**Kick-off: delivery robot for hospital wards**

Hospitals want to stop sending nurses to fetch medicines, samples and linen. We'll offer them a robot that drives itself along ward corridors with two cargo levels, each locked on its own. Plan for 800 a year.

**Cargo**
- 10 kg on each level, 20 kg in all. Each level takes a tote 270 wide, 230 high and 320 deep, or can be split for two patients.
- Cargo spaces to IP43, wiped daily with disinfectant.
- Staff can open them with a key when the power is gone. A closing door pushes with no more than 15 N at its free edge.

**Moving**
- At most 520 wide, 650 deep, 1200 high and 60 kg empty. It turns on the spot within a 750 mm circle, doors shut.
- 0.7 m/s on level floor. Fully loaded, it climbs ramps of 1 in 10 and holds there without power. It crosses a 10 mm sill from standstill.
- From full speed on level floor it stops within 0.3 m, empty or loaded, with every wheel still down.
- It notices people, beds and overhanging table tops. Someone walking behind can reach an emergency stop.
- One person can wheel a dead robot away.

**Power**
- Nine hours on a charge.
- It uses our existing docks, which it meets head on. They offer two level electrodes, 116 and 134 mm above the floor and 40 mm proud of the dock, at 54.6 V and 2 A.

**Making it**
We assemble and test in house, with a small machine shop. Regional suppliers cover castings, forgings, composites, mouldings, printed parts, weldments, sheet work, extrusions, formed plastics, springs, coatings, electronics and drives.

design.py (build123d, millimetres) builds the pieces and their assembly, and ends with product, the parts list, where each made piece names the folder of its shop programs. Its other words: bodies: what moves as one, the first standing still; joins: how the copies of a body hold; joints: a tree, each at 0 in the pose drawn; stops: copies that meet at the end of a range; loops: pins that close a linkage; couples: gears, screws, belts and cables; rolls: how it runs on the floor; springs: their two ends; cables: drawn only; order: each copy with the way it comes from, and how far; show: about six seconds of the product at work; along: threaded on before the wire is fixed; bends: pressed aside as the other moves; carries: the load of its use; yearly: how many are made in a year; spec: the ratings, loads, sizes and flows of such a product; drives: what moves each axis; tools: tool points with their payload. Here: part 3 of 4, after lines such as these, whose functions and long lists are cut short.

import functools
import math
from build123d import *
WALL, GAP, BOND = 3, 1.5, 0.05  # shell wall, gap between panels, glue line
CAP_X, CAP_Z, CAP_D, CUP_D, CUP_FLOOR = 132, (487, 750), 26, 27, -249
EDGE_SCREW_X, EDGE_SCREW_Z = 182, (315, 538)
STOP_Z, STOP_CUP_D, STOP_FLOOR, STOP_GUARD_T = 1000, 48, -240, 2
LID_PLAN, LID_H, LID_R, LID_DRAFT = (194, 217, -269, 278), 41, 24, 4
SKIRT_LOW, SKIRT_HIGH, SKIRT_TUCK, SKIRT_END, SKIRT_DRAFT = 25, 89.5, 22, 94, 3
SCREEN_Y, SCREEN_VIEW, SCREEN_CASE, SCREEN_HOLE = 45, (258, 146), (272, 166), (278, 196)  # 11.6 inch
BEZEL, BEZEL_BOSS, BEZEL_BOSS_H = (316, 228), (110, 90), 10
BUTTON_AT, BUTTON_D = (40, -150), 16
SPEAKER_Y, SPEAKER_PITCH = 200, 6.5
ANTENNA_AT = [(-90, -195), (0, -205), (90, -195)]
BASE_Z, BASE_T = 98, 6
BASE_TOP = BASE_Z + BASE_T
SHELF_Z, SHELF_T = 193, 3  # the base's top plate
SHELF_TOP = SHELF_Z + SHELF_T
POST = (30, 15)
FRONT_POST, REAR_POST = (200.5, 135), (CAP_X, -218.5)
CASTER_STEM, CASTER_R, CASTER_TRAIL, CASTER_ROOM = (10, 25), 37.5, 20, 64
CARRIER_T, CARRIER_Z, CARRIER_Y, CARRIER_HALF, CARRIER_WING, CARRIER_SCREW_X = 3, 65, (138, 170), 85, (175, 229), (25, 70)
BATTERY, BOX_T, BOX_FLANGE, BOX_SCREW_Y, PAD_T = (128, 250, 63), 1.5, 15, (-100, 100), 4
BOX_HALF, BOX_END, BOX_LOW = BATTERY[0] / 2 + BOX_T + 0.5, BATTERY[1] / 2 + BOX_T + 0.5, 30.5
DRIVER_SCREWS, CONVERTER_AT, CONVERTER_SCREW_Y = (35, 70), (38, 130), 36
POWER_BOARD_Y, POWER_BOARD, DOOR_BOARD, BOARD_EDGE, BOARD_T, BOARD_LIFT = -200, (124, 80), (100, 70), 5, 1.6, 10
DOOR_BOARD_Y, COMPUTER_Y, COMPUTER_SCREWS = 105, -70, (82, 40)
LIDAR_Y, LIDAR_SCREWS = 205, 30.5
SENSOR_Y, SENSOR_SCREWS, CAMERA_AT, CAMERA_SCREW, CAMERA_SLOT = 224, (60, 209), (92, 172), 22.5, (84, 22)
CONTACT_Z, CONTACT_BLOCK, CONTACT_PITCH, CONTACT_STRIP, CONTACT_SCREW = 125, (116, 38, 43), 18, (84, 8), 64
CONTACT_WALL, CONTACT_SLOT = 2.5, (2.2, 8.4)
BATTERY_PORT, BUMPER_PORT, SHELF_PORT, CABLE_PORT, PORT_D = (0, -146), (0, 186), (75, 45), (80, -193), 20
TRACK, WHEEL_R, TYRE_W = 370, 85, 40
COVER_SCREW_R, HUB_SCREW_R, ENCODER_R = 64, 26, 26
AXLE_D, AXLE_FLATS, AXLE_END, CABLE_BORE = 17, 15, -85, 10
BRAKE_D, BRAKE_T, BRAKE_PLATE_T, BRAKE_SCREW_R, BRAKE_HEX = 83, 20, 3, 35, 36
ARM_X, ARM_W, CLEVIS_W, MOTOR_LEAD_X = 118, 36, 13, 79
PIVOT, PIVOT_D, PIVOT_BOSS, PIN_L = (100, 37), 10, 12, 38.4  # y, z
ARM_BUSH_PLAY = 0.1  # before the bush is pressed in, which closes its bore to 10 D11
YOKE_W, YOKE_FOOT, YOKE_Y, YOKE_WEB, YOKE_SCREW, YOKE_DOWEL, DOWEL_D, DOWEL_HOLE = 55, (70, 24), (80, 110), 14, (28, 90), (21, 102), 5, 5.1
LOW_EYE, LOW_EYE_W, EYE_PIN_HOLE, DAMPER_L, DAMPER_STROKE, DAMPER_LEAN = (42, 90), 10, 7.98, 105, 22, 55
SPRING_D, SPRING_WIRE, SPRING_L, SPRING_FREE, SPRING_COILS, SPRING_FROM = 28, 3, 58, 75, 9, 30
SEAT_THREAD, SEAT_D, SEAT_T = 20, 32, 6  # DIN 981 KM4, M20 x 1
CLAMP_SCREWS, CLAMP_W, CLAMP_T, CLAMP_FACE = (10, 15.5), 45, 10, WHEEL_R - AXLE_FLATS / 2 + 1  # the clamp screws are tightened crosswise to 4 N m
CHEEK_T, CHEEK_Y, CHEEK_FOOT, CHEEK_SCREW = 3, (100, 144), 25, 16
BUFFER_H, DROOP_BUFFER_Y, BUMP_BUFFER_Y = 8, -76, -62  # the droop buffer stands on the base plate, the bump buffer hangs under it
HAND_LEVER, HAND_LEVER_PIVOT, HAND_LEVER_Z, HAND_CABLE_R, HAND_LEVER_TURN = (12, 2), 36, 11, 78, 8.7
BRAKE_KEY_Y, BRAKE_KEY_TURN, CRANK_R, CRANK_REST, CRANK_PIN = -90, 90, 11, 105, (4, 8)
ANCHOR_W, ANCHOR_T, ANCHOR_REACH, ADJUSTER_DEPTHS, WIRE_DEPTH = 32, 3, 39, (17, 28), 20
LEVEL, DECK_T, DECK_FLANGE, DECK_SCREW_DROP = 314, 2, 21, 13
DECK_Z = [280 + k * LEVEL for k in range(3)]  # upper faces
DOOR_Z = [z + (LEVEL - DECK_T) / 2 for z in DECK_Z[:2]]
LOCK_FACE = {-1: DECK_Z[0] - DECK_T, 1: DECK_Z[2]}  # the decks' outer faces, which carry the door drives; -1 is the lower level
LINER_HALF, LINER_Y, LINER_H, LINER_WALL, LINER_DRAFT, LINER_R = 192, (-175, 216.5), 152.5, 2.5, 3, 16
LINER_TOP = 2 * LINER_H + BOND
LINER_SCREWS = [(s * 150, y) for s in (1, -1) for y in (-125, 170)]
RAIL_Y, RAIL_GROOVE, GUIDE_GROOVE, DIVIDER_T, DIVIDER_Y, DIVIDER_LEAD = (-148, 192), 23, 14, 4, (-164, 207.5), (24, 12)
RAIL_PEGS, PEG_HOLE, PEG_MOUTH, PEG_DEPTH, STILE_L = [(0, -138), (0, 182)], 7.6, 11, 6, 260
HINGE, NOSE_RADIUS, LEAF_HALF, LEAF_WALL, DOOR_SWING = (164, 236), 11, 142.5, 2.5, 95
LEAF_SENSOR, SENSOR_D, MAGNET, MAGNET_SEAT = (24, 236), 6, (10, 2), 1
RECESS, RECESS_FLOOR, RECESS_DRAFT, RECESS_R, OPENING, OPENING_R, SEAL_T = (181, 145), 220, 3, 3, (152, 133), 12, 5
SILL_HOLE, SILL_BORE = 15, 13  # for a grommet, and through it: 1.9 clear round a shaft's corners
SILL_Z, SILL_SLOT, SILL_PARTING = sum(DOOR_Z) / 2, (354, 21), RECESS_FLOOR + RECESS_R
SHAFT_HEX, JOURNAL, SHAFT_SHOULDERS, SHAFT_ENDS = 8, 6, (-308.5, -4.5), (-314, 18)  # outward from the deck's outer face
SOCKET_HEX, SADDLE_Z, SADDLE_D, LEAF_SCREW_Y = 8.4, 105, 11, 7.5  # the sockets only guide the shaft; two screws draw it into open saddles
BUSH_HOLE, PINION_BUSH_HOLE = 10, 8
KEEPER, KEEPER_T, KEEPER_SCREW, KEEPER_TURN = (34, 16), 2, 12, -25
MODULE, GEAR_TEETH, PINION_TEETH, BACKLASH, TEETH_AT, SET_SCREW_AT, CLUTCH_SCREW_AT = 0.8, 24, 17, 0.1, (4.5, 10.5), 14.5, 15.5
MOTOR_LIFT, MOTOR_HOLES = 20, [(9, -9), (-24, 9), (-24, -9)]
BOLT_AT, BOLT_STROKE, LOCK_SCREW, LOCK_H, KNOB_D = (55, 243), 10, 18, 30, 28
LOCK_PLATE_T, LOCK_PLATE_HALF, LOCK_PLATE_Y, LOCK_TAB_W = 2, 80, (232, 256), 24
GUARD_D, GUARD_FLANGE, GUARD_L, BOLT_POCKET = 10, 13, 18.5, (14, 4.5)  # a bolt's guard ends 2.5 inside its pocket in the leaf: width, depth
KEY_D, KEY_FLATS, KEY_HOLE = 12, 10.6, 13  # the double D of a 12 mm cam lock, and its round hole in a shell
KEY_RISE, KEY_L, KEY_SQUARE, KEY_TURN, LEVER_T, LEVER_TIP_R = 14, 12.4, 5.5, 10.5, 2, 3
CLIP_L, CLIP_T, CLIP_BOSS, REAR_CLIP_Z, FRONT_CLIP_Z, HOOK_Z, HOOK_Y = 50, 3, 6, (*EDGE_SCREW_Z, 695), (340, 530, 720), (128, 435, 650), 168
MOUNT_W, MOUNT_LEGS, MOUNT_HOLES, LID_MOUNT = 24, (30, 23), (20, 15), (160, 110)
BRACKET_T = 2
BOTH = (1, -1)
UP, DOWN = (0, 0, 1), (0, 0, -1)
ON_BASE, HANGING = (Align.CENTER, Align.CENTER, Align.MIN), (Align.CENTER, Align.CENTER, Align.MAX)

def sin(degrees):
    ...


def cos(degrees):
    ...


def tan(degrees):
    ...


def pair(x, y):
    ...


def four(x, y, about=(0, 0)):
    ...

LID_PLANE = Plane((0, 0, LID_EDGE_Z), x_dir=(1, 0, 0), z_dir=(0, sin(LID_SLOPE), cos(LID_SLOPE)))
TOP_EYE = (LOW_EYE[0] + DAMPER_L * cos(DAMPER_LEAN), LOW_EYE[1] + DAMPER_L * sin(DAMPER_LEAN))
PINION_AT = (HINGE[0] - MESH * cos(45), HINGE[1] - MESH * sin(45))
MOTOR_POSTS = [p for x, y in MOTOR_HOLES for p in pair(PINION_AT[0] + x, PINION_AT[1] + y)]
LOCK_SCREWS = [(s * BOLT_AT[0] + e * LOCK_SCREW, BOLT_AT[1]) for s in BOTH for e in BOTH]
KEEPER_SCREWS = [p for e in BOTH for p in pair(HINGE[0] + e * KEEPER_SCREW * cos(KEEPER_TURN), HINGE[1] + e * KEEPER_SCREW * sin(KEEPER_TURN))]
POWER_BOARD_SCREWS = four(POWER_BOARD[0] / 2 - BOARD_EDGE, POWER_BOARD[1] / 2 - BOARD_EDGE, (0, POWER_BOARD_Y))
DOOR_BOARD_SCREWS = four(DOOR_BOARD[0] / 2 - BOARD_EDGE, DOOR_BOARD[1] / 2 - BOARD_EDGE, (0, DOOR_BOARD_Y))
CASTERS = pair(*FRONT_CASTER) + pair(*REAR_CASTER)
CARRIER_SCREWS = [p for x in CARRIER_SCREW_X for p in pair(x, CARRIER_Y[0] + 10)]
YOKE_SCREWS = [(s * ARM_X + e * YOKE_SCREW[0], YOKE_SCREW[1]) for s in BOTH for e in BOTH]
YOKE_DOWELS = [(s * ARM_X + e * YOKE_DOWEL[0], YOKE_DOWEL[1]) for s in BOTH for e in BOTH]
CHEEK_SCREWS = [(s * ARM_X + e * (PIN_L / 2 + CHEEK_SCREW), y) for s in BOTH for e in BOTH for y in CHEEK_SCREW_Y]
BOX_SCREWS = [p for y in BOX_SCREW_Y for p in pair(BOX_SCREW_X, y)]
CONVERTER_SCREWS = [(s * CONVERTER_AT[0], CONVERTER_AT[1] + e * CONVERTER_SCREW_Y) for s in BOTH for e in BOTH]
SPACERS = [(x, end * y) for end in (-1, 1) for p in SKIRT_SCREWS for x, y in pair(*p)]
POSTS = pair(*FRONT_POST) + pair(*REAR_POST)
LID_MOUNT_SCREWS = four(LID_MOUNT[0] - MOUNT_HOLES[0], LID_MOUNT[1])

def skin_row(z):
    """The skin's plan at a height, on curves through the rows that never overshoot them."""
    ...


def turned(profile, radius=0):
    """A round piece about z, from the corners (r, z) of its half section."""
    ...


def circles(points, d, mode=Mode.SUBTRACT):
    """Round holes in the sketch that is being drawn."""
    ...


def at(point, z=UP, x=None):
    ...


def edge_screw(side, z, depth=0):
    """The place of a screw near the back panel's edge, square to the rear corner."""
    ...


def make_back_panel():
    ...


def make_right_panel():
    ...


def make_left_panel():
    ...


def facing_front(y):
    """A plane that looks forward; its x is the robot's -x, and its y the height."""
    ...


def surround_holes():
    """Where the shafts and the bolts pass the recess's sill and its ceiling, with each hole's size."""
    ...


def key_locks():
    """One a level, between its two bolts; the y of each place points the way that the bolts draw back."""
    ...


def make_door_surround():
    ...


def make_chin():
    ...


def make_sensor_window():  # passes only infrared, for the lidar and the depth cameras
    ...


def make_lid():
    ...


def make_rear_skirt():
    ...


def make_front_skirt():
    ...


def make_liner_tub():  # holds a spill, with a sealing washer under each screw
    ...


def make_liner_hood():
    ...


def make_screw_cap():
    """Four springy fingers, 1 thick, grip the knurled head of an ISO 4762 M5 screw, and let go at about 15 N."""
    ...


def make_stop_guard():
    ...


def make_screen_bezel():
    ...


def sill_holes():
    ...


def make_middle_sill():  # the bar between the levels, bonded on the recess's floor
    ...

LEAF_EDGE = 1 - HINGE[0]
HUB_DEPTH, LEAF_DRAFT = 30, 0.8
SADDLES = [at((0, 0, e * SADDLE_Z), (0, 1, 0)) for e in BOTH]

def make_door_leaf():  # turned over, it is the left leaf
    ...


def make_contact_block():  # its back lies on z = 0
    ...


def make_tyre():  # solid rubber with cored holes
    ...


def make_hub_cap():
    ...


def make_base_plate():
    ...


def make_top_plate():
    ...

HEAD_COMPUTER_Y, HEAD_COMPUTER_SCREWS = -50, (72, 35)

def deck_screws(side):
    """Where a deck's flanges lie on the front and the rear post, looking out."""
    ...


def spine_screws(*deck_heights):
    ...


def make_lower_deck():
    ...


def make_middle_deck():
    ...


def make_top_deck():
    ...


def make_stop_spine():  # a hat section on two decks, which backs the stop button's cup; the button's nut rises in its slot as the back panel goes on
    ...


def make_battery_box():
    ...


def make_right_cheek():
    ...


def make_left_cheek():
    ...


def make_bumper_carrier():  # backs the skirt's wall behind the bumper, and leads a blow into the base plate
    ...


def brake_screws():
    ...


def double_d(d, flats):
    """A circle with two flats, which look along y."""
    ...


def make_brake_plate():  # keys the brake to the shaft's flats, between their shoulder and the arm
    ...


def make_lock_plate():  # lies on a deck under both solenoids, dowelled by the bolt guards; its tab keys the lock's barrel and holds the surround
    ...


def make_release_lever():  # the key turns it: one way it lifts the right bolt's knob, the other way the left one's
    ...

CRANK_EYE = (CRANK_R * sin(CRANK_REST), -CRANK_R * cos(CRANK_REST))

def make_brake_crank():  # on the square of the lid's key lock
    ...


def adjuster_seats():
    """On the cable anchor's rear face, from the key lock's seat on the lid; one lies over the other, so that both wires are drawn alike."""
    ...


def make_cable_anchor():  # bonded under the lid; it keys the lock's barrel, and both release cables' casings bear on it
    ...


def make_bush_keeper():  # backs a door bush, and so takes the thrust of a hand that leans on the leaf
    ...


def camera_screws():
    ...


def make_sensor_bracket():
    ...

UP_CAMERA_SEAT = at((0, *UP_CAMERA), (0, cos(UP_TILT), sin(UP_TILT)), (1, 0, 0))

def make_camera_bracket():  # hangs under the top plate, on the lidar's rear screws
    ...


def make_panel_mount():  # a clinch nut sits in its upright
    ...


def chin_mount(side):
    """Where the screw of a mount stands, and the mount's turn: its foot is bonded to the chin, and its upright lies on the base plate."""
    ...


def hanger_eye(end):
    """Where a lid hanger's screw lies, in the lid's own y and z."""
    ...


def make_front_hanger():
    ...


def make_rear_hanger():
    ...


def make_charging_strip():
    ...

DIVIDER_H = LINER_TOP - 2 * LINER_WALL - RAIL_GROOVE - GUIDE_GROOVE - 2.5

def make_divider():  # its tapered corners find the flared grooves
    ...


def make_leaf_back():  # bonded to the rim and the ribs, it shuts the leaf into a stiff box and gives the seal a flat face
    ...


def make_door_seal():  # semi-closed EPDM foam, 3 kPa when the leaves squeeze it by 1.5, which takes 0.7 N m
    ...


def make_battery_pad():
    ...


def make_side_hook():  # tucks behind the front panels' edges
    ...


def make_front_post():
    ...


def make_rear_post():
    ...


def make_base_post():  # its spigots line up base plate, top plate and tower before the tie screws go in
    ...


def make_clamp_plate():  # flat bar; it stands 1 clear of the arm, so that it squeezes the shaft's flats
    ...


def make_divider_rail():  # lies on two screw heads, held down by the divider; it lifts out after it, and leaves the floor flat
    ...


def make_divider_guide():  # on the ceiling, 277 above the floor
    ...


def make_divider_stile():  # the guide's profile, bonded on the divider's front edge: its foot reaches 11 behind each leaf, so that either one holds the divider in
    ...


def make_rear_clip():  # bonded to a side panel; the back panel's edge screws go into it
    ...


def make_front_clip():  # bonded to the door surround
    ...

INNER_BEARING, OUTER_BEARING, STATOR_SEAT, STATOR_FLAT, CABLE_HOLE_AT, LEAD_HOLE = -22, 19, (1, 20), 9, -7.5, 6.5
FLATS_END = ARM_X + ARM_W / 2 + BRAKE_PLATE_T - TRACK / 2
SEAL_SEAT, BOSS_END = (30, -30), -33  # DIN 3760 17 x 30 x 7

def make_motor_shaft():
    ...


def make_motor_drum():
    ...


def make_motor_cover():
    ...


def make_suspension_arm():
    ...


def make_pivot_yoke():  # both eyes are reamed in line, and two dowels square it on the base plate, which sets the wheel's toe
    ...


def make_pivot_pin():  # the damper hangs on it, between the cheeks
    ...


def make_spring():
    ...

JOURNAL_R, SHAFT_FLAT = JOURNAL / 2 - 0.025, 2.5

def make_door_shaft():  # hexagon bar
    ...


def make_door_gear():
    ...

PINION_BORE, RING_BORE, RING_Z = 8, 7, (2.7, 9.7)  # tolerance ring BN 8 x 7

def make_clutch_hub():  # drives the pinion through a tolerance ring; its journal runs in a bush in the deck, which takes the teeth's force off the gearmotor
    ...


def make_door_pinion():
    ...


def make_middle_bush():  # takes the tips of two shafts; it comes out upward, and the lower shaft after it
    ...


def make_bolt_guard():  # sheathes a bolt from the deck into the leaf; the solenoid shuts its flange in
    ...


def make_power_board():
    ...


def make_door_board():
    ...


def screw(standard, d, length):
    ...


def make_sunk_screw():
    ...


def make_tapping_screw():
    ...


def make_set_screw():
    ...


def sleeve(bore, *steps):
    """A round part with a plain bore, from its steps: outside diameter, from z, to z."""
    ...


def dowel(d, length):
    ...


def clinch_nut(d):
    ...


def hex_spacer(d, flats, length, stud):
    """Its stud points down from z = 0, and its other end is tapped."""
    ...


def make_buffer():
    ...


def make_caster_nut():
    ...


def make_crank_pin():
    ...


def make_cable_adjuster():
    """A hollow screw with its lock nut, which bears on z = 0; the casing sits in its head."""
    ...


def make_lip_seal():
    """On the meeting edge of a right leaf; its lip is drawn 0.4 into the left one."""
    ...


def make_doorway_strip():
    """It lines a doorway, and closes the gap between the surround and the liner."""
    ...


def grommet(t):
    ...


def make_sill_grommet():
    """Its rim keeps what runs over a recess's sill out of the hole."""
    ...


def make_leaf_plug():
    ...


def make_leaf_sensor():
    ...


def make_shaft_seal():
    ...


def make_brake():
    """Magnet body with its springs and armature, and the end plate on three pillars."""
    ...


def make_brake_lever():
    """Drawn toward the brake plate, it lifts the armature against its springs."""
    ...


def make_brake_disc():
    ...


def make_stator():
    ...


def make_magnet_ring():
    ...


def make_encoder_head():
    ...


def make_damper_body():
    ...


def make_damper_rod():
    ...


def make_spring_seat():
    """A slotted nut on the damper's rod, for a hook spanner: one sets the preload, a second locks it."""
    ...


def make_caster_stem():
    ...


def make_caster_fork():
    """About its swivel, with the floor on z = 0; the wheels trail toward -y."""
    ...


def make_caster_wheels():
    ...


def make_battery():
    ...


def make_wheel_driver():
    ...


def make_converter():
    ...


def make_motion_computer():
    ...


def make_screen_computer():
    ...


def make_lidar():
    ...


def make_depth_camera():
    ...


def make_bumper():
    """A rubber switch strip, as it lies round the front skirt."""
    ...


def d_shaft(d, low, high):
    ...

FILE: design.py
def make_gearmotor():
    """About its output, with z counted from the deck; the motor points to -x."""
    with BuildPart() as unit:
        with BuildSketch(Plane.XY.offset(MOTOR_LIFT)):
            with Locations((-8, 0)):
                RectangleRounded(46, 32, 4)
            circles([(x, y) for x in (9, -24) for y in (9, -9)], 3.4)
        extrude(amount=22)
        with Locations((0, 0, MOTOR_LIFT)):
            Cylinder(3.03, 14, align=ON_BASE, mode=Mode.SUBTRACT)
        add(at((-31, 0, MOTOR_LIFT + 11), (-1, 0, 0)) * sleeve(0, (24.4, 0, 31), (22, 31, 40)))
    return unit.part


def make_gearmotor_shaft():
    with BuildPart() as shaft:
        add([d_shaft(6, 12.5, MOTOR_LIFT - 0.5), sleeve(0, (6, MOTOR_LIFT - 0.5, MOTOR_LIFT + 14))])
    return shaft.part


def make_slip_clutch():
    with BuildPart() as ring:
        add(sleeve(RING_BORE - 0.02, (PINION_BORE + 0.02, *RING_Z)))
        with Locations((RING_BORE / 2, 0)):
            Box(2, 0.8, RING_Z[1], align=ON_BASE, mode=Mode.SUBTRACT)
    return ring.part


def make_lock_solenoid():
    with BuildPart() as lock:
        with BuildSketch():
            RectangleRounded(2 * LOCK_SCREW + 8, 16, 3)
            circles(pair(LOCK_SCREW, 0), 3.4)
        extrude(amount=2)
        Box(18, 16, LOCK_H, align=ON_BASE)
        Cylinder(3.05, 14 + BOLT_STROKE, align=ON_BASE, mode=Mode.SUBTRACT)
        Cylinder(1.55, LOCK_H, align=ON_BASE, mode=Mode.SUBTRACT)
    return lock.part


def make_lock_bolt():
    """Its tapered tip reaches 7.5 into the leaf and draws back 2.5 clear; the release lever lifts the knob on its tail."""
    with BuildPart() as bolt:
        add(turned([(0, -29.5), (1.8, -29.5), (3, -26.5), (3, 14), (1.5, 14), (1.5, LOCK_H), (KNOB_D / 2, LOCK_H), (KNOB_D / 2, LOCK_H + 2), (0, LOCK_H + 2)]))
    return bolt.part


def make_key_lock():
    with BuildPart() as barrel:
        add(turned([(0, 0), (8, 0), (7, 2.5), (0, 2.5)]))
        extrude(double_d(KEY_D, KEY_FLATS), 0.4 - KEY_L)
        Cylinder(4.03, 2 * KEY_L, mode=Mode.SUBTRACT)
    return barrel.part


def make_key_plug():
    with BuildPart() as plug:
        add(sleeve(0, (8, -KEY_L, 2.5)))
        with Locations((0, 0, 0.1 - KEY_L - LEVER_T)):
            Box(KEY_SQUARE, KEY_SQUARE, LEVER_T, align=ON_BASE)
            Cylinder(2, 7.5, align=ON_BASE, mode=Mode.SUBTRACT)
        with Locations((0, 0, 2.5)):
            Box(1.4, 5.5, 8, align=HANGING, mode=Mode.SUBTRACT)
    return plug.part


def make_touch_screen():
    """Its glass lies on z = 0."""
    with BuildPart() as screen:
        Box(*SCREEN_CASE, BEZEL_BOSS_H + 2, align=HANGING)
        with BuildSketch(Plane.XY.offset(-BEZEL_BOSS_H)):
            with Locations(*pair(BEZEL_BOSS[0], 0)):
                RectangleRounded(14, 2 * BEZEL_BOSS[1] + 10, 3)
            circles(four(*BEZEL_BOSS), 3.4)
        extrude(amount=-1.5)
    return screen.part


def make_stop_button_cap():
    """It stands 9.6 proud of the skin, against a stroke of 4."""
    with BuildPart() as cap:
        add(turned([(0, 2), (6, 2), (6, 12), (12, 12), (12, 24), (0, 26)], [0, 0, 0, 0, 2.5, 0]))
    return cap.part


def make_stop_button_body():
    with BuildPart() as body:
        add(sleeve(0, (29, 0, 8), (22, -44, 0)))
        with Locations((0, 0, -2)):
            Cylinder(6.05, 10, align=ON_BASE, mode=Mode.SUBTRACT)
    return body.part

def make_push_button():
    with BuildPart() as button:
        add(turned([(0, -28), (BUTTON_D / 2, -28), (BUTTON_D / 2, 0), (9.5, 0), (8.5, 1.5), (6.5, 1.5), (6.5, 0.8), (6, 0.8), (6, 1.5), (0, 1.5)]))
    return button.part


def ring_nut(d, flats, high):
    with BuildPart() as nut:
        with BuildSketch():
            RegularPolygon(flats / 2, 6, major_radius=False)
            Circle(d / 2, mode=Mode.SUBTRACT)
        extrude(amount=high)
    return nut.part


def make_speaker():
    with BuildPart() as speaker:
        add(turned([(0, -3), (8, -4), (17, 0), (20, 0), (20, -4), (12, -10), (12, -17), (0, -17)]))
    return speaker.part


def make_antenna():
    with BuildPart() as foil:
        Box(70, 18, 1.2, align=HANGING)
    return foil.part


# ================================================================ where each copy stands
FORWARD, REARWARD = (0, 1, 0), (0, -1, 0)
DOORS = [(side, level) for level in (-1, 1) for side in BOTH]  # level -1 is the lower one
HUBS = [at((s * TRACK / 2, 0, WHEEL_R), (s, 0, 0), (0, s, 0)) for s in BOTH]
DAMPERS = [at((s * ARM_X, *LOW_EYE), (0, cos(DAMPER_LEAN), sin(DAMPER_LEAN)), (1, 0, 0)) for s in BOTH]
STOP_BUTTON = at((0, STOP_FLOOR - STOP_GUARD_T, STOP_Z), REARWARD)
BEZEL_SEAT = LID_PLANE.location * Pos(0, SCREEN_Y, LID_H + BOND)
CONTACTS = at((0, SENSOR_Y, CONTACT_Z), FORWARD, (-1, 0, 0))
BOARD_Z = {-1: SHELF_Z + 12, 1: DECK_Z[2] - DECK_T + 12}  # the door boards, on standoffs of 12
FLIP = Rot(0, 180, 0)


def on(z, points, way=UP):
    return [at((*p, z), way) for p in points]


def on_lid(z, points, way=UP):
    return [LID_PLANE.location * p for p in on(z, points, way)]


def outboard(point, rise=0, x=None):
    """One place for each door: at a point of the right door's drive, so far out from its deck."""
    return [at((s * point[0], point[1], LOCK_FACE[v] + v * rise), (0, 0, v), (s * x[0], x[1], 0) if x else (s, 0, 0)) for s, v in DOORS]


def on_both_decks(points, rise, way=1):
    return [p for v in (-1, 1) for p in on(LOCK_FACE[v] + v * rise, points, (0, 0, v * way))]


def round_hub(z, radius, count, way):
    return [hub * at((radius * cos(360 * k / count), radius * sin(360 * k / count), z), way) for hub in HUBS for k in range(count)]


def mirrored(heights):
    return [Pos(0, 0, z) * turn for turn in (Rot(), FLIP) for z in heights]


def side_hook(side, z):
    centre, r = skin_row(z)[2]
    way = Vector(math.sqrt((r - WALL) ** 2 - (HOOK_Y - centre.Y) ** 2), HOOK_Y - centre.Y).normalized()
    spot = centre + way * (r - WALL - (0.12 if z > DECK_Z[0] else 0.25))
    return at((side * spot.X, spot.Y, z), (side * way.X, way.Y, 0))


DECK_FIXINGS = [Pos(0, 0, z) * p for z in DECK_Z for s in BOTH for p in deck_screws(s)]
CHIN_MOUNTS = [chin_mount(s) * Pos(0, 0, -MOUNT_HOLES[1]) for s in BOTH]
LID_MOUNTS = [at((x, y, DECK_Z[2]), UP, (math.copysign(1, x), 0, 0)) for x, y in four(*LID_MOUNT)]
MOUNT_EYE = at((0, 0, MOUNT_HOLES[1]), (1, 0, 0))
PINS = [at((s * ARM_X, *TOP_EYE), (1, 0, 0)) for s in BOTH]
LEAVES = [Pos(s * HINGE[0], HINGE[1], DOOR_Z[v > 0]) * (Rot() if s > 0 else FLIP) for s, v in DOORS]
SILL_HOLES = [p.position for p, d in surround_holes() if d == SILL_HOLE] + [p.position + Vector(0, 0, SILL_Z) for p, d in sill_holes() if d == SILL_HOLE]
BRAKE_KEY = LID_PLANE.location * Pos(0, BRAKE_KEY_Y, LID_H)
KEY_LOCKS = key_locks() + [BRAKE_KEY]
KEY_CAMS = [p * Pos(0, 0, -KEY_L - LEVER_T) for p in KEY_LOCKS]
PLACES = {
    # base
    "Base plate": [Pos(0, 0, BASE_Z)],
    "Base grommet": on(BASE_TOP, [BATTERY_PORT, BUMPER_PORT]),
    "Right cheek": [Pos(s * ARM_X + PIN_L / 2, 0, 0) for s in BOTH],
    "Left cheek": [Pos(s * ARM_X - PIN_L / 2, 0, 0) for s in BOTH],
    "Cheek screw, thread lock": on(BASE_TOP + CHEEK_T, CHEEK_SCREWS),
    "Pivot pin": PINS,
    "Pin screw, thread lock": [pin * at((0, 0, e * (PIN_L / 2 + CHEEK_T)), (0, 0, e)) for pin in PINS for e in BOTH],
    **dict.fromkeys(("Suspension arm", "Pivot yoke"), [Pos(s * ARM_X, 0, 0) for s in BOTH]),
    "Yoke dowel": on(BASE_Z - 7, YOKE_DOWELS),
    "Yoke screw, thread lock": on(BASE_TOP, YOKE_SCREWS),
    "Arm pin": [at((s * (ARM_X - YOKE_W / 2), *PIVOT), (s, 0, 0)) for s in BOTH],
    "Arm bush": [at((s * ARM_X + e * ARM_W / 2, *PIVOT), (e, 0, 0)) for s in BOTH for e in BOTH],
    "Damper body": DAMPERS, "Damper rod": DAMPERS,
    "Spring": [p * Pos(0, 0, SPRING_FROM) for p in DAMPERS],
    "Spring seat": [p * Pos(0, 0, SPRING_FROM - k * SEAT_T) for p in DAMPERS for k in (0, 1)],
    "Damper pin": [at((s * ARM_X - ARM_W / 2, *LOW_EYE), (1, 0, 0)) for s in BOTH],
    "Droop buffer": on(BASE_TOP, pair(ARM_X, DROOP_BUFFER_Y)),
    "Bump buffer": on(BASE_Z, pair(ARM_X, BUMP_BUFFER_Y), DOWN),
    "Clamp plate": on(WHEEL_R - AXLE_FLATS / 2, pair(ARM_X, 0)),
    "Clamp screw, thread lock": on(WHEEL_R - AXLE_FLATS / 2 - CLAMP_T, [p for s in BOTH for p in four(*CLAMP_SCREWS, (s * ARM_X, 0))], DOWN),
    **dict.fromkeys(("Motor shaft", "Stator", "Encoder head", "Magnet ring", "Motor drum", "Motor cover", "Tyre"), HUBS),
    "Lead bush": [p * at((0, 11, CABLE_HOLE_AT), (0, 1, 0)) for p in HUBS],
    "Shaft grommet": [p * at((0, 0, AXLE_END), DOWN) for p in HUBS],
    "Encoder disc": [p * Pos(0, 0, -17) for p in HUBS],
    "Shaft seal": [p * Pos(0, 0, SEAL_SEAT[1]) for p in HUBS],
    **dict.fromkeys(("Brake", "Brake disc", "Brake lever"), [p * Pos(0, 0, FLATS_END) for p in HUBS]),
    "Cable adjuster": [p * at((0, HAND_CABLE_R, FLATS_END - BRAKE_PLATE_T), DOWN) for p in HUBS] + [BRAKE_KEY * p for p in adjuster_seats()],
    "Brake plate": [p * Pos(0, 0, FLATS_END - BRAKE_PLATE_T) for p in HUBS],
    "Brake screw, thread lock": [hub * p for hub in HUBS for p in on(FLATS_END - BRAKE_PLATE_T + 0.1, brake_screws(), DOWN)],
    **dict.fromkeys(("Cover bearing inner ring", "Cover bearing outer ring"), [p * Pos(0, 0, INNER_BEARING) for p in HUBS]),
    **dict.fromkeys(("Drum bearing inner ring", "Drum bearing outer ring"), [p * Pos(0, 0, OUTER_BEARING) for p in HUBS]),
    "Cover screw, thread lock": round_hub(-24, COVER_SCREW_R, 6, DOWN),
    "Hub cap": [p * Pos(0, 0, 23) for p in HUBS],
    "Hub cap screw, nylon lock patch": round_hub(25, HUB_SCREW_R, 3, UP),
    "Caster stem": on(BASE_Z, CASTERS), "Caster fork": on(0, CASTERS),
    "Caster wheels": [at((x, y - CASTER_TRAIL, CASTER_R), (1, 0, 0)) for x, y in CASTERS],
    "Caster nut": on(BASE_TOP, CASTERS),
    "Battery box": [Pos()], "Battery": [Pos(0, 0, BOX_LOW + BOX_T)],
    "Battery pad": on(BASE_Z, [(0, 0)]),
    "Box screw, thread lock": on(BASE_Z - BOX_T, BOX_SCREWS, DOWN),
    "Wheel driver": [Pos(0, 0, BASE_TOP)],
    "24 V converter": on(BASE_TOP, pair(*CONVERTER_AT)[:1]), "12 V converter": on(BASE_TOP, pair(*CONVERTER_AT)[1:]),
    "Unit screw, thread lock": on(BASE_TOP + 3, four(*DRIVER_SCREWS) + CONVERTER_SCREWS),
    "Board spacer": on(BASE_TOP, POWER_BOARD_SCREWS),
    "Power board": [Pos(0, POWER_BOARD_Y, BASE_TOP + BOARD_LIFT)],
    "Board screw": on(BASE_TOP + BOARD_LIFT + BOARD_T, POWER_BOARD_SCREWS) + [p for z in BOARD_Z.values() for p in on(z + BOARD_T, DOOR_BOARD_SCREWS)],
    "Sensor bracket": [Pos()],
    "Bracket screw": on(BASE_TOP + BRACKET_T, pair(*SENSOR_SCREWS)),
    "Depth camera": [at((x, SENSOR_Y, z), FORWARD, (1, 0, 0)) for x, z in pair(*CAMERA_AT)] + [UP_CAMERA_SEAT],
    "Camera bracket": [Pos()],
    "Camera screw": [at((x, SENSOR_Y - BRACKET_T, z), REARWARD) for x, z in camera_screws()] + [UP_CAMERA_SEAT * p for p in on(-BRACKET_T, pair(CAMERA_SCREW, 0), DOWN)],
    "Contact block": [CONTACTS],
    "Charging strip": [CONTACTS * Pos(0, e * CONTACT_PITCH / 2, CONTACT_BLOCK[2]) for e in BOTH],
    "Block nut": [at((x, SENSOR_Y - BRACKET_T, z), REARWARD) for x, z in pair(CONTACT_SCREW, CONTACT_Z)],
    "Block screw": [at((x, SENSOR_Y + CONTACT_WALL, z), FORWARD) for x, z in pair(CONTACT_SCREW, CONTACT_Z)],
    "Base post": on(BASE_TOP, POSTS),
    "Top plate": [Pos(0, 0, SHELF_Z)],
    "Plate grommet": on(SHELF_TOP, pair(*CABLE_PORT) + pair(*SHELF_PORT)),
    "Lidar": [Pos(0, LIDAR_Y, SHELF_TOP)],
    "Lidar screw": on(SHELF_Z, pair(LIDAR_SCREWS, LIDAR_Y + LIDAR_SCREWS), DOWN) + on(SHELF_Z - BRACKET_T, pair(LIDAR_SCREWS, LIDAR_Y - LIDAR_SCREWS), DOWN),
    "Motion computer": [Pos(0, COMPUTER_Y, SHELF_TOP)],
    "Computer nut": on(SHELF_Z, four(*COMPUTER_SCREWS, (0, COMPUTER_Y)), DOWN) + on(DECK_Z[2] - DECK_T, four(*HEAD_COMPUTER_SCREWS, (0, HEAD_COMPUTER_Y)), DOWN),
    "Computer screw": on(SHELF_TOP + 3, four(*COMPUTER_SCREWS, (0, COMPUTER_Y))) + on(DECK_Z[2] + 3, four(*HEAD_COMPUTER_SCREWS, (0, HEAD_COMPUTER_Y))),
    "Board standoff": [p for z in BOARD_Z.values() for p in on(z - 12, DOOR_BOARD_SCREWS)],
    "Door board": [Pos(0, DOOR_BOARD_Y, z) for z in BOARD_Z.values()],
    "Tie screw, thread lock": on(BASE_Z, POSTS, DOWN),
    # tower
    "Front post": [at((*p, SHELF_TOP), UP, FORWARD) for p in pair(*FRONT_POST)], "Rear post": on(SHELF_TOP, pair(*REAR_POST)),
    "Lower deck": [Pos(0, 0, DECK_Z[0])], "Middle deck": [Pos(0, 0, DECK_Z[1])], "Top deck": [Pos(0, 0, DECK_Z[2])],
    "Deck nut": [p * at((0, 0, -DECK_T), DOWN) for p in DECK_FIXINGS],
    "Deck screw": [p * Pos(0, 0, POST[1]) for p in DECK_FIXINGS],
    "Deck grommet": [p for z in DECK_Z for p in on(z, pair(*CABLE_PORT))],
    "Liner tub": [Pos(0, 0, z) for z in DECK_Z[:2]],
    "Liner hood": [Pos(0, 0, z + LINER_TOP) * FLIP for z in DECK_Z[:2]],
    "Liner nut": [p for z in DECK_Z[:2] for p in on(z - DECK_T, LINER_SCREWS + RAIL_PEGS, DOWN)],
    "Liner washer": [p for z in DECK_Z[:2] for p in on(z + LINER_WALL, LINER_SCREWS + RAIL_PEGS)],
    "Liner screw, nylon lock patch": [p for z in DECK_Z[:2] for p in on(z + LINER_WALL + 0.8, LINER_SCREWS)],
    "Rail screw, nylon lock patch": [p for z in DECK_Z[:2] for p in on(z + LINER_WALL + 0.8, RAIL_PEGS)],
    "Divider rail": [at((0, sum(RAIL_Y) / 2, z + LINER_WALL), FORWARD, (-1, 0, 0)) for z in DECK_Z[:2]],
    "Divider guide": [at((0, sum(RAIL_Y) / 2, z + LINER_TOP - LINER_WALL - BOND), FORWARD, (1, 0, 0)) for z in DECK_Z[:2]],
    "Divider": [at((-DIVIDER_T / 2, sum(DIVIDER_Y) / 2, z + LINER_WALL + RAIL_GROOVE + DIVIDER_H / 2), (1, 0, 0), FORWARD) for z in DECK_Z[:2]],
    "Divider stile": [at((0, DIVIDER_Y[1] + BOND + GUIDE_GROOVE, z + LINER_WALL + RAIL_GROOVE + DIVIDER_H / 2), UP, (-1, 0, 0)) for z in DECK_Z[:2]],
    # doors
    "Door surround": [Pos()], "Sensor window": [Pos()], "Middle sill": [Pos(0, 0, SILL_Z)],
    **dict.fromkeys(("Door seal", "Doorway strip"), [facing_front(RECESS_FLOOR).location * Pos(0, z) for z in DOOR_Z]),
    "Front clip": mirrored(FRONT_CLIP_Z),
    "Front clip screw": [at((s * (FRONT_POST[0] + POST[1] / 2 + CLIP_T), FRONT_POST[1], z), (s, 0, 0)) for s in BOTH for z in FRONT_CLIP_Z],
    "Sill grommet": [at(p - Vector(0, 0, (p.Y - RECESS_FLOOR) * tan(RECESS_DRAFT)), (0, sin(RECESS_DRAFT), cos(RECESS_DRAFT))) for p in SILL_HOLES],
    **dict.fromkeys(("Key lock", "Key plug"), KEY_LOCKS),
    "Key lock nut": [p * at((0, 0, -WALL - t), DOWN) for p, t in zip(KEY_LOCKS, [2 * BOND + LOCK_PLATE_T] * 2 + [BOND + ANCHOR_T])],
    "Release lever": KEY_CAMS[:2],
    "Lever screw, nylon lock patch": [p * at((0, 0, 0), DOWN) for p in KEY_CAMS],
    "Door leaf": LEAVES,
    "Leaf back": [p * at((LEAF_EDGE / 2, -NOSE_RADIUS - BOND, 0), FORWARD, (1, 0, 0)) for p in LEAVES],
    "Leaf magnet": [at((s * LEAF_SENSOR[0], LEAF_SENSOR[1], DOOR_Z[v > 0] + v * (LEAF_HALF - MAGNET_SEAT + BOND)), (0, 0, v)) for s, v in DOORS],
    "Leaf plug": [at((s * BOLT_AT[0], BOLT_AT[1], DOOR_Z[v > 0] - v * (LEAF_HALF - BOLT_POCKET[1])), (0, 0, -v)) for s, v in DOORS],
    "Leaf sensor": outboard(LEAF_SENSOR),
    "Sensor nut": on_both_decks(pair(*LEAF_SENSOR), -DECK_T, -1),
    **dict.fromkeys(("Door shaft", "Door gear", "Door bush"), outboard(HINGE)),
    "Lip seal": [Pos(HINGE[0] + LEAF_EDGE - BOND, HINGE[1] - NOSE_RADIUS, z) * Rot(0, 0, -LEAF_DRAFT) for z in DOOR_Z],
    "Leaf screw, nylon lock patch": [p * saddle * Pos(0, 0, LEAF_SCREW_Y) for p in LEAVES for saddle in SADDLES],
    "Bush keeper": outboard(HINGE, x=(cos(KEEPER_TURN), sin(KEEPER_TURN))),
    "Keeper nut": on_both_decks(KEEPER_SCREWS, -DECK_T, -1),
    "Keeper screw": on_both_decks(KEEPER_SCREWS, KEEPER_T),
    "Gear set screw, thread lock": [p * at((-SHAFT_FLAT - 5, 0, SET_SCREW_AT), (-1, 0, 0)) for p in outboard(HINGE)],
    "Middle bush": on(DECK_Z[1] - DECK_T / 2, pair(*HINGE)),
    **dict.fromkeys(("Door gearmotor", "Gearmotor shaft", "Clutch hub", "Slip clutch", "Pinion bush"), outboard(PINION_AT)),
    "Clutch set screw, thread lock": [p * at((SHAFT_FLAT + 5, 0, CLUTCH_SCREW_AT), (1, 0, 0)) for p in outboard(PINION_AT)],
    "Door pinion": outboard(PINION_AT, x=(-1, -1)),
    "Gearmotor standoff": on_both_decks(MOTOR_POSTS, -DECK_T),
    "Gearmotor screw, thread lock": on_both_decks(MOTOR_POSTS, MOTOR_LIFT + 22),
    **dict.fromkeys(("Lock solenoid", "Lock bolt"), outboard(BOLT_AT, LOCK_PLATE_T)),
    "Lock plate": [at((0, 0, LOCK_FACE[v]), (0, 0, v), (v, 0, 0)) for v in (-1, 1)],
    "Bolt guard": outboard(BOLT_AT),
    "Lock nut": on_both_decks(LOCK_SCREWS, -DECK_T, -1),
    "Lock screw": on_both_decks(LOCK_SCREWS, LOCK_PLATE_T + 2),
    # head
    "Screen computer": [Pos(0, HEAD_COMPUTER_Y, DECK_Z[2])],
    "Panel mount": LID_MOUNTS + CHIN_MOUNTS,
    "Mount nut": [p * MOUNT_EYE * at((0, 0, -BRACKET_T), DOWN) for p in LID_MOUNTS + CHIN_MOUNTS] + on(DECK_Z[2] - DECK_T, LID_MOUNT_SCREWS, DOWN),
    "Mount screw": [p * MOUNT_EYE * Pos(0, 0, BRACKET_T) for p in LID_MOUNTS] + on(DECK_Z[2] + BRACKET_T, LID_MOUNT_SCREWS),
    "Chin screw": [p * MOUNT_EYE * Pos(0, 0, BASE_T) for p in CHIN_MOUNTS],
    "Lid": [LID_PLANE.location],
    **{name: [LID_PLANE.location * at((s * (LID_MOUNT[0] + BRACKET_T), hanger_eye(end)[0], LID_H - WALL - BOND), DOWN, (s, 0, 0)) for s in BOTH] for name, end in (("Front hanger", 1), ("Rear hanger", -1))},
    "Screen bezel": [BEZEL_SEAT], "Touch screen": [BEZEL_SEAT],
    "Screen screw": [BEZEL_SEAT * p for p in on(-BEZEL_BOSS_H - 1.5, four(*BEZEL_BOSS), DOWN)],
    "Power button": on_lid(LID_H, pair(*BUTTON_AT)[:1]), "Wheel release button": on_lid(LID_H, pair(*BUTTON_AT)[1:]),
    "Button nut": on_lid(LID_H - WALL, pair(*BUTTON_AT), DOWN),
    "Cable anchor": [BRAKE_KEY], "Brake crank": KEY_CAMS[2:],
    **dict.fromkeys(("Crank pin, thread lock", "Cable eye"), [KEY_CAMS[2] * at((*CRANK_EYE, 0), DOWN)]),
    "Speaker": on_lid(LID_H - WALL - BOND, [(0, SPEAKER_Y)]),
    "Antenna": on_lid(LID_H - WALL - BOND, ANTENNA_AT),
    # skin
    **dict.fromkeys(("Right panel", "Left panel", "Back panel", "Chin", "Front skirt", "Rear skirt", "Bumper", "Bumper carrier"), [Pos()]),
    "Rear clip": mirrored(REAR_CLIP_Z),
    "Rear clip screw": [at((s * CAP_X, REAR_POST[1] - POST[1] / 2 - CLIP_T, z), REARWARD) for s in BOTH for z in REAR_CLIP_Z],
    "Side hook": [side_hook(s, z) for s in BOTH for z in HOOK_Z],
    "Back spacer": [at((s * CAP_X, REAR_POST[1] - POST[1] / 2, z), REARWARD) for s in BOTH for z in CAP_Z],
    **dict.fromkeys(("Back screw", "Screw cap"), [at((s * CAP_X, CUP_FLOOR, z), REARWARD) for s in BOTH for z in CAP_Z]),
    "Edge screw": [edge_screw(s, z) for s in BOTH for z in EDGE_SCREW_Z],
    "Stop guard": [at((0, STOP_FLOOR, STOP_Z), REARWARD)], "Stop button": [STOP_BUTTON], "Stop button cap": [STOP_BUTTON],
    "Stop button nut": [at((0, STOP_FLOOR + WALL, STOP_Z), FORWARD)],
    "Stop spine": [Pos()],
    "Spine nut": [p * at((0, 0, -DECK_T), DOWN) for p in spine_screws(*DECK_Z[1:])],
    "Spine screw": [p * Pos(0, 0, BRACKET_T) for p in spine_screws(*DECK_Z[1:])],
    "Skirt spacer": on(BASE_Z, SPACERS, DOWN),
    "Carrier screw, thread lock": on(BASE_Z - CARRIER_T, CARRIER_SCREWS, DOWN),
    "Skirt screw, nylon lock patch": on(SKIRT_LOW, SPACERS, DOWN),
}


def copies(name, shape):
    return [place * shape for place in PLACES[name]]


if __name__ == "__main__":
    assembly = Compound(children=[
        *copies("Back panel", make_back_panel()),  # Back panel
        *copies("Right panel", make_right_panel()),  # Right panel
        *copies("Left panel", make_left_panel()),  # Left panel
        *copies("Lid", make_lid()),  # Lid
        *copies("Rear skirt", make_rear_skirt()),  # Rear skirt
        *copies("Front skirt", make_front_skirt()),  # Front skirt
        *copies("Door surround", make_door_surround()),  # Door surround
        *copies("Middle sill", make_middle_sill()),  # Middle sill
        *copies("Chin", make_chin()),  # Chin
        *copies("Sensor window", make_sensor_window()),  # Sensor window
        *copies("Screw cap", make_screw_cap()),  # Screw cap
        *copies("Stop guard", make_stop_guard()),  # Stop guard
        *copies("Stop button", make_stop_button_body()),  # Stop button
        *copies("Stop button cap", make_stop_button_cap()),  # Stop button cap
        *copies("Stop button nut", ring_nut(22, 27, 4)),  # Stop button nut
        *copies("Stop spine", make_stop_spine()),  # Stop spine
        *copies("Spine nut", clinch_nut(4)),  # Spine nut
        *copies("Spine screw", screw("ISO7380", 4, 8)),  # Spine screw
        *copies("Back spacer", hex_spacer(5, 10, 20, 8)),  # Back spacer
        *copies("Back screw", screw("ISO4762", 5, 12)),  # Back screw
        *copies("Edge screw", screw("ISO7380", 4, 10)),  # Edge screw
        *copies("Rear clip", make_rear_clip()),  # Rear clip
        *copies("Rear clip screw", screw("ISO7380", 5, 16)),  # Rear clip screw
        *copies("Side hook", make_side_hook()),  # Side hook
        *copies("Front clip", make_front_clip()),  # Front clip
        *copies("Front clip screw", screw("ISO7380", 5, 16)),  # Front clip screw
        *copies("Bumper", make_bumper()),  # Bumper
        *copies("Bumper carrier", make_bumper_carrier()),  # Bumper carrier
        *copies("Carrier screw, thread lock", screw("ISO7380", 6, 8)),  # Carrier screw, thread lock
        *copies("Skirt spacer", hex_spacer(4, 8, 70, 6)),  # Skirt spacer
        *copies("Skirt screw, nylon lock patch", screw("ISO7380", 4, 10)),  # Skirt screw, nylon lock patch
        *copies("Base plate", make_base_plate()),  # Base plate
        *copies("Base grommet", grommet(BASE_T)),  # Base grommet
        *copies("Right cheek", make_right_cheek()),  # Right cheek
        *copies("Left cheek", make_left_cheek()),  # Left cheek
        *copies("Cheek screw, thread lock", screw("ISO7380", 6, 8)),  # Cheek screw, thread lock
        *copies("Pivot pin", make_pivot_pin()),  # Pivot pin
        *copies("Pin screw, thread lock", screw("ISO7380", 6, 12)),  # Pin screw, thread lock
        *copies("Suspension arm", make_suspension_arm()),  # Suspension arm
        *copies("Pivot yoke", make_pivot_yoke()),  # Pivot yoke
        *copies("Yoke dowel", dowel(DOWEL_D, 12)),  # Yoke dowel
        *copies("Yoke screw, thread lock", screw("ISO4762", 6, 20)),  # Yoke screw, thread lock
        *copies("Arm pin", dowel(PIVOT_D, YOKE_W)),  # Arm pin
        *copies("Arm bush", sleeve(PIVOT_D + ARM_BUSH_PLAY, (12.04, -9, 0), (18, 0, 1))),  # Arm bush
        *copies("Damper body", make_damper_body()),  # Damper body
        *copies("Damper rod", make_damper_rod()),  # Damper rod
        *copies("Spring", make_spring()),  # Spring
        *copies("Spring seat", make_spring_seat()),  # Spring seat
        *copies("Damper pin", dowel(8, ARM_W)),  # Damper pin
        *copies("Droop buffer", make_buffer()),  # Droop buffer
        *copies("Bump buffer", make_buffer()),  # Bump buffer
        *copies("Clamp plate", make_clamp_plate()),  # Clamp plate
        *copies("Clamp screw, thread lock", screw("ISO4762", 6, 20)),  # Clamp screw, thread lock
        *copies("Motor shaft", make_motor_shaft()),  # Motor shaft
        *copies("Lead bush", sleeve(5.3, (LEAD_HOLE + 0.16, -8, 0), (8.5, 0, 1))),  # Lead bush
        *copies("Shaft grommet", sleeve(6, (CABLE_BORE + 0.4, -6, 0), (13, 0, 1.5))),  # Shaft grommet
        *copies("Stator", make_stator()),  # Stator
        *copies("Magnet ring", make_magnet_ring()),  # Magnet ring
        *copies("Encoder head", make_encoder_head()),  # Encoder head
        *copies("Encoder disc", sleeve(44.1, (60, 0, 1.5))),  # Encoder disc
        *copies("Motor drum", make_motor_drum()),  # Motor drum
        *copies("Motor cover", make_motor_cover()),  # Motor cover
        *copies("Tyre", make_tyre()),  # Tyre
        *copies("Shaft seal", make_shaft_seal()),  # Shaft seal
        *copies("Brake", make_brake()),  # Brake
        *copies("Brake disc", make_brake_disc()),  # Brake disc
        *copies("Brake lever", make_brake_lever()),  # Brake lever
        *copies("Cable adjuster", make_cable_adjuster()),  # Cable adjuster
        *copies("Cable anchor", make_cable_anchor()),  # Cable anchor
        *copies("Brake crank", make_brake_crank()),  # Brake crank
        *copies("Crank pin, thread lock", make_crank_pin()),  # Crank pin, thread lock
        *copies("Cable eye", sleeve(CRANK_PIN[0] + 0.1, (8, 0.1, CRANK_PIN[1] - 0.1))),  # Cable eye
        *copies("Brake plate", make_brake_plate()),  # Brake plate
        *copies("Brake screw, thread lock", make_sunk_screw()),  # Brake screw, thread lock
        *copies("Cover bearing inner ring", sleeve(17, (22.8, 0, 10))),  # Cover bearing inner ring
        *copies("Cover bearing outer ring", sleeve(23, (35, 0, 10))),  # Cover bearing outer ring
        *copies("Drum bearing inner ring", sleeve(15, (20.4, 0, 9))),  # Drum bearing inner ring
        *copies("Drum bearing outer ring", sleeve(20.6, (32, 0, 9))),  # Drum bearing outer ring
        *copies("Cover screw, thread lock", screw("ISO7380", 4, 12)),  # Cover screw, thread lock
        *copies("Hub cap", make_hub_cap()),  # Hub cap
        *copies("Hub cap screw, nylon lock patch", screw("ISO7380", 3, 6)),  # Hub cap screw, nylon lock patch
        *copies("Caster stem", make_caster_stem()),  # Caster stem
        *copies("Caster fork", make_caster_fork()),  # Caster fork
        *copies("Caster wheels", make_caster_wheels()),  # Caster wheels
        *copies("Caster nut", make_caster_nut()),  # Caster nut
        *copies("Battery box", make_battery_box()),  # Battery box
        *copies("Battery", make_battery()),  # Battery
        *copies("Battery pad", make_battery_pad()),  # Battery pad
        *copies("Box screw, thread lock", screw("ISO7380", 4, 6)),  # Box screw, thread lock
        *copies("Wheel driver", make_wheel_driver()),  # Wheel driver
        *copies("24 V converter", make_converter()),  # 24 V converter
        *copies("12 V converter", make_converter()),  # 12 V converter
        *copies("Unit screw, thread lock", screw("ISO7380", 4, 8)),  # Unit screw, thread lock
        *copies("Board spacer", hex_spacer(3, 5.5, 10, 4)),  # Board spacer
        *copies("Power board", make_power_board()),  # Power board
        *copies("Door board", make_door_board()),  # Door board
        *copies("Board screw", screw("ISO7380", 3, 6)),  # Board screw
        *copies("Board standoff", sleeve(3, (4.2, 0, 12))),  # Board standoff
        *copies("Sensor bracket", make_sensor_bracket()),  # Sensor bracket
        *copies("Bracket screw", screw("ISO7380", 4, 8)),  # Bracket screw
        *copies("Depth camera", make_depth_camera()),  # Depth camera

        *copies("Camera bracket", make_camera_bracket()),  # Camera bracket
        *copies("Camera screw", screw("ISO7380", 3, 6)),  # Camera screw
        *copies("Contact block", make_contact_block()),  # Contact block
        *copies("Charging strip", make_charging_strip()),  # Charging strip
        *copies("Block nut", clinch_nut(3)),  # Block nut
        *copies("Block screw", screw("ISO7380", 3, 8)),  # Block screw
        *copies("Base post", make_base_post()),  # Base post
        *copies("Top plate", make_top_plate()),  # Top plate
        *copies("Plate grommet", grommet(SHELF_T)),  # Plate grommet
        *copies("Lidar", make_lidar()),  # Lidar
        *copies("Lidar screw", screw("ISO7380", 3, 10)),  # Lidar screw
        *copies("Motion computer", make_motion_computer()),  # Motion computer
        *copies("Screen computer", make_screen_computer()),  # Screen computer
        *copies("Computer nut", clinch_nut(4)),  # Computer nut
        *copies("Computer screw", screw("ISO7380", 4, 8)),  # Computer screw
        *copies("Tie screw, thread lock", screw("ISO4762", 6, 120)),  # Tie screw, thread lock
        *copies("Front post", make_front_post()),  # Front post
        *copies("Rear post", make_rear_post()),  # Rear post
        *copies("Lower deck", make_lower_deck()),  # Lower deck
        *copies("Middle deck", make_middle_deck()),  # Middle deck
        *copies("Top deck", make_top_deck()),  # Top deck
        *copies("Deck nut", clinch_nut(5)),  # Deck nut
        *copies("Deck screw", screw("ISO7380", 5, 20)),  # Deck screw
        *copies("Deck grommet", grommet(DECK_T)),  # Deck grommet
        *copies("Liner tub", make_liner_tub()),  # Liner tub
        *copies("Liner hood", make_liner_hood()),  # Liner hood
        *copies("Liner nut", clinch_nut(4)),  # Liner nut
        *copies("Liner washer", sleeve(4.3, (9, 0, 0.8))),  # Liner washer
        *copies("Liner screw, nylon lock patch", screw("ISO7380", 4, 8)),  # Liner screw, nylon lock patch
        *copies("Divider rail", make_divider_rail()),  # Divider rail
        *copies("Rail screw, nylon lock patch", screw("ISO4762", 4, 8)),  # Rail screw, nylon lock patch
        *copies("Divider guide", make_divider_guide()),  # Divider guide
        *copies("Divider", make_divider()),  # Divider
        *copies("Divider stile", make_divider_stile()),  # Divider stile
        *copies("Door seal", make_door_seal()),  # Door seal
        *copies("Doorway strip", make_doorway_strip()),  # Doorway strip
        *copies("Door leaf", make_door_leaf()),  # Door leaf
        *copies("Leaf back", make_leaf_back()),  # Leaf back
        *copies("Leaf plug", make_leaf_plug()),  # Leaf plug
        *copies("Leaf magnet", sleeve(0, (MAGNET[0], 0, MAGNET[1]))),  # Leaf magnet
        *copies("Leaf sensor", make_leaf_sensor()),  # Leaf sensor
        *copies("Sensor nut", ring_nut(SENSOR_D, 9, 2.5)),  # Sensor nut
        *copies("Sill grommet", make_sill_grommet()),  # Sill grommet
        *copies("Lip seal", make_lip_seal()),  # Lip seal
        *copies("Door shaft", make_door_shaft()),  # Door shaft
        *copies("Leaf screw, nylon lock patch", screw("ISO7380", 3, 10)),  # Leaf screw, nylon lock patch
        *copies("Door bush", sleeve(JOURNAL + 0.05, (BUSH_HOLE + 0.05, -4, 0))),  # Door bush
        *copies("Bush keeper", make_bush_keeper()),  # Bush keeper
        *copies("Keeper nut", clinch_nut(3)),  # Keeper nut
        *copies("Keeper screw", screw("ISO7380", 3, 6)),  # Keeper screw
        *copies("Middle bush", make_middle_bush()),  # Middle bush
        *copies("Door gear", make_door_gear()),  # Door gear
        *copies("Gear set screw, thread lock", make_set_screw()),  # Gear set screw, thread lock
        *copies("Door pinion", make_door_pinion()),  # Door pinion
        *copies("Pinion bush", sleeve(JOURNAL + 0.05, (PINION_BUSH_HOLE + 0.05, -3, 0), (12, 0, 1))),  # Pinion bush
        *copies("Clutch hub", make_clutch_hub()),  # Clutch hub
        *copies("Slip clutch", make_slip_clutch()),  # Slip clutch
        *copies("Clutch set screw, thread lock", make_set_screw()),  # Clutch set screw, thread lock
        *copies("Door gearmotor", make_gearmotor()),  # Door gearmotor
        *copies("Gearmotor shaft", make_gearmotor_shaft()),  # Gearmotor shaft
        *copies("Gearmotor standoff", sleeve(3, (4.2, 0, MOTOR_LIFT + DECK_T))),  # Gearmotor standoff
        *copies("Gearmotor screw, thread lock", screw("ISO4762", 3, 30)),  # Gearmotor screw, thread lock
        *copies("Lock solenoid", make_lock_solenoid()),  # Lock solenoid
        *copies("Lock bolt", make_lock_bolt()),  # Lock bolt
        *copies("Lock nut", clinch_nut(3)),  # Lock nut
        *copies("Lock screw", screw("ISO7380", 3, 8)),  # Lock screw
        *copies("Lock plate", make_lock_plate()),  # Lock plate
        *copies("Bolt guard", make_bolt_guard()),  # Bolt guard
        *copies("Key lock", make_key_lock()),  # Key lock
        *copies("Key plug", make_key_plug()),  # Key plug
        *copies("Key lock nut", ring_nut(KEY_D, 15, 3)),  # Key lock nut
        *copies("Release lever", make_release_lever()),  # Release lever
        *copies("Lever screw, nylon lock patch", screw("ISO7380", 4, 6)),  # Lever screw, nylon lock patch
        *copies("Panel mount", make_panel_mount()),  # Panel mount
        *copies("Mount nut", clinch_nut(4)),  # Mount nut
        *copies("Mount screw", screw("ISO7380", 4, 8)),  # Mount screw
        *copies("Chin screw", screw("ISO7380", 4, 10)),  # Chin screw
        *copies("Front hanger", make_front_hanger()),  # Front hanger
        *copies("Rear hanger", make_rear_hanger()),  # Rear hanger
        *copies("Screen bezel", make_screen_bezel()),  # Screen bezel
        *copies("Touch screen", make_touch_screen()),  # Touch screen
        *copies("Screen screw", make_tapping_screw()),  # Screen screw
        *copies("Power button", make_push_button()),  # Power button
        *copies("Wheel release button", make_push_button()),  # Wheel release button
        *copies("Button nut", ring_nut(16, 19, 3)),  # Button nut
        *copies("Speaker", make_speaker()),  # Speaker
        *copies("Antenna", make_antenna()),  # Antenna
    ])


# ================================================================ the product
def thread(d, start, end, male=False, pitch=None):
    return {"male": male, "d": d, "pitch": pitch or {3: 0.5, 4: 0.7, 5: 0.8, 6: 1}[d], "from": start, "to": end}


def spacer_threads(d, length, stud):
    return [thread(d, (0, 0, 0), (0, 0, -stud), True), thread(d, (0, 0, length), (0, 0, length - min(2.4 * d, length - 2)))]


BRAKE = "spring-applied brake 83 x 20, 5 N m, 48 V 2.5 W with its economiser, for a hexagon hub of 36, with hand-release lever and its NC switch"
BUFFER = "rubber buffer 20 x 8, 70 Shore A, with stud M6 x 6"  # screwed in with thread lock
CASTER = "twin-wheel swivel caster 75 with threaded stem M10 x 25, ball races, 60 kg"
KEY_LOCK = "cam lock 12 mm with flats of 10.6, keyed alike, a quarter turn both ways from its key-pull position"
PIECES = {
    "Back panel": {"folder": "back_panel", "material": "ABS", "finish": "#f1f0ec plastic"},
    "Right panel": {"folder": "right_panel", "material": "ABS", "finish": "#f1f0ec plastic"},
    "Left panel": {"folder": "left_panel", "material": "ABS", "finish": "#f1f0ec plastic"},
    "Lid": {"folder": "lid", "material": "ABS", "finish": "#f1f0ec plastic"},
    "Rear skirt": {"folder": "rear_skirt", "material": "ABS", "finish": "black plastic"},
    "Front skirt": {"folder": "front_skirt", "material": "ABS", "finish": "black plastic"},
    "Door surround": {"folder": "door_surround", "material": "ABS", "finish": "#f1f0ec plastic"},
    "Middle sill": {"folder": "middle_sill", "material": "ABS", "finish": "#f1f0ec plastic"},
    "Chin": {"folder": "chin", "material": "ABS", "finish": "#f1f0ec plastic"},
    "Sensor window": {"folder": "sensor_window", "material": "PC", "finish": "#17171c plastic"},
    "Screw cap": {"folder": "screw_cap", "material": "ABS", "finish": "#dcdad5 plastic", "flexible": True},
    "Stop guard": {"folder": "stop_guard", "material": "ABS", "finish": "#b4b2b6 plastic"},
    "Stop button": {"bought": "emergency stop button 22 mm, latching, two NC contacts, 60 V 2 A", "finish": "#a9a7ab plastic", "material": "PA6", "grams": 28, "threads": [thread(22, (0, 0, 0), (0, 0, -14), True, 1)]},
    "Stop button cap": {"bought": "emergency stop button 22 mm, latching, two NC contacts, 60 V 2 A", "finish": "#9a5258 plastic", "material": "PA6", "grams": 5},
    "Stop button nut": {"bought": "panel nut M22 x 1", "finish": "black plastic", "material": "PA6", "grams": 2, "threads": [thread(22, (0, 0, 0), (0, 0, 4), False, 1)]},
    "Stop spine": {"folder": "stop_spine", "material": "aluminium 5052-H32", "finish": "aluminium"},
    "Spine nut": {"bought": "CLINCH M4"},
    "Spine screw": {"bought": "ISO7380 M4x8"},
    "Back spacer": {"bought": "hexagon spacer M5 x 20, male and female", "finish": "zinc steel", "material": "steel", "threads": spacer_threads(5, 20, 8)},
    "Back screw": {"bought": "ISO4762 M5x12"},
    "Edge screw": {"bought": "ISO7380 M4x10", "finish": "blackened steel"},
    "Rear clip": {"folder": "rear_clip", "material": "aluminium 6063-T6", "finish": "aluminium"},
    "Rear clip screw": {"bought": "ISO7380 M5x16"},
    "Side hook": {"folder": "side_hook", "material": "ABS", "finish": "#f1f0ec plastic"},
    "Front clip": {"folder": "front_clip", "material": "aluminium 6063-T6", "finish": "aluminium"},
    "Front clip screw": {"bought": "ISO7380 M5x16"},
    "Bumper": {"bought": "hollow rubber safety edge 24 x 30 with a NC switch strip, trips at 50 N after 5 mm, self-adhesive", "finish": "black rubber", "material": "rubber EPDM", "grams": 210},
    "Bumper carrier": {"folder": "bumper_carrier", "material": "mild steel S235", "finish": "black paint"},
    "Carrier screw, thread lock": {"bought": "ISO7380 M6x8"},
    "Skirt spacer": {"bought": "hexagon spacer M4 x 70, male and female", "finish": "zinc steel", "material": "steel", "threads": spacer_threads(4, 70, 6)},
    "Skirt screw, nylon lock patch": {"bought": "ISO7380 M4x10"},
    "Base plate": {"folder": "base_plate", "material": "mild steel S235", "finish": "black paint"},
    "Base grommet": {"bought": "push-in rubber grommet 20 x 16 for 6 mm plate", "finish": "black rubber", "material": "rubber"},
    "Right cheek": {"folder": "right_cheek", "material": "mild steel S235", "finish": "zinc steel"},
    "Left cheek": {"folder": "left_cheek", "material": "mild steel S235", "finish": "zinc steel"},
    "Cheek screw, thread lock": {"bought": "ISO7380 M6x8"},
    "Pivot pin": {"folder": "pivot_pin", "material": "stainless steel 303", "finish": "stainless steel"},
    "Pin screw, thread lock": {"bought": "ISO7380 M6x12"},
    "Suspension arm": {"folder": "suspension_arm", "material": "aluminium 6061-T6", "finish": "aluminium"},
    "Pivot yoke": {"folder": "pivot_yoke", "material": "aluminium 6061-T6", "finish": "aluminium"},
    "Yoke dowel": {"bought": "ISO2338 5x12"},
    "Yoke screw, thread lock": {"bought": "ISO4762 M6x20"},
    "Arm pin": {"bought": "ISO2338 10x55"},
    "Arm bush": {"bought": "flanged polymer plain bush 10 x 12 x 10, bore D11 once pressed in", "finish": "#3a3a3c plastic", "material": "PA6", "grams": 1},
    "Damper body": {"bought": f"oil damper, 105 between eyes, {DAMPER_STROKE} stroke, with end stops", "finish": "black paint", "material": "aluminium", "grams": 85},
    "Damper rod": {"bought": f"oil damper, 105 between eyes, {DAMPER_STROKE} stroke, with end stops", "finish": "chrome", "material": "steel", "grams": 45,
                   "threads": [thread(SEAT_THREAD, (0, 0, SPRING_FROM - 2 * SEAT_T), (0, 0, SPRING_FROM + 5), True, 1)]},
    "Spring": {"folder": "spring", "material": "spring steel", "finish": "black paint"},
    "Spring seat": {"bought": "slotted lock nut DIN 981 KM4, M20 x 1", "finish": "zinc steel", "material": "steel", "threads": [thread(SEAT_THREAD, (0, 0, 0), (0, 0, -SEAT_T), False, 1)]},
    "Damper pin": {"bought": "ISO2338 8x36"},
    "Droop buffer": {"bought": BUFFER, "finish": "black rubber", "material": "rubber", "grams": 10, "threads": [thread(6, (0, 0, 0), (0, 0, -6), True)]},
    "Bump buffer": {"bought": BUFFER, "finish": "black rubber", "material": "rubber", "grams": 10, "threads": [thread(6, (0, 0, 0), (0, 0, -6), True)]},
    "Clamp plate": {"folder": "clamp_plate", "material": "mild steel S235", "finish": "zinc steel"},
    "Clamp screw, thread lock": {"bought": "ISO4762 M6x20"},
    "Motor shaft": {"folder": "motor_shaft", "material": "steel C45", "finish": "steel"},
    "Lead bush": {"bought": "push-in nylon cable bush for a 6.5 mm hole", "finish": "black plastic", "material": "PA6", "grams": 0.2},
    "Shaft grommet": {"bought": "push-in rubber cable grommet for a 10 mm hole and a 6 mm cable", "finish": "black rubber", "material": "rubber"},
    "Stator": {"bought": "frameless outer-rotor BLDC motor 120 x 20, 48 V 150 W, 15 pole pairs, 5 N m rated, 12 N m peak, with Hall sensors", "finish": "copper", "material": "steel", "grams": 1050},
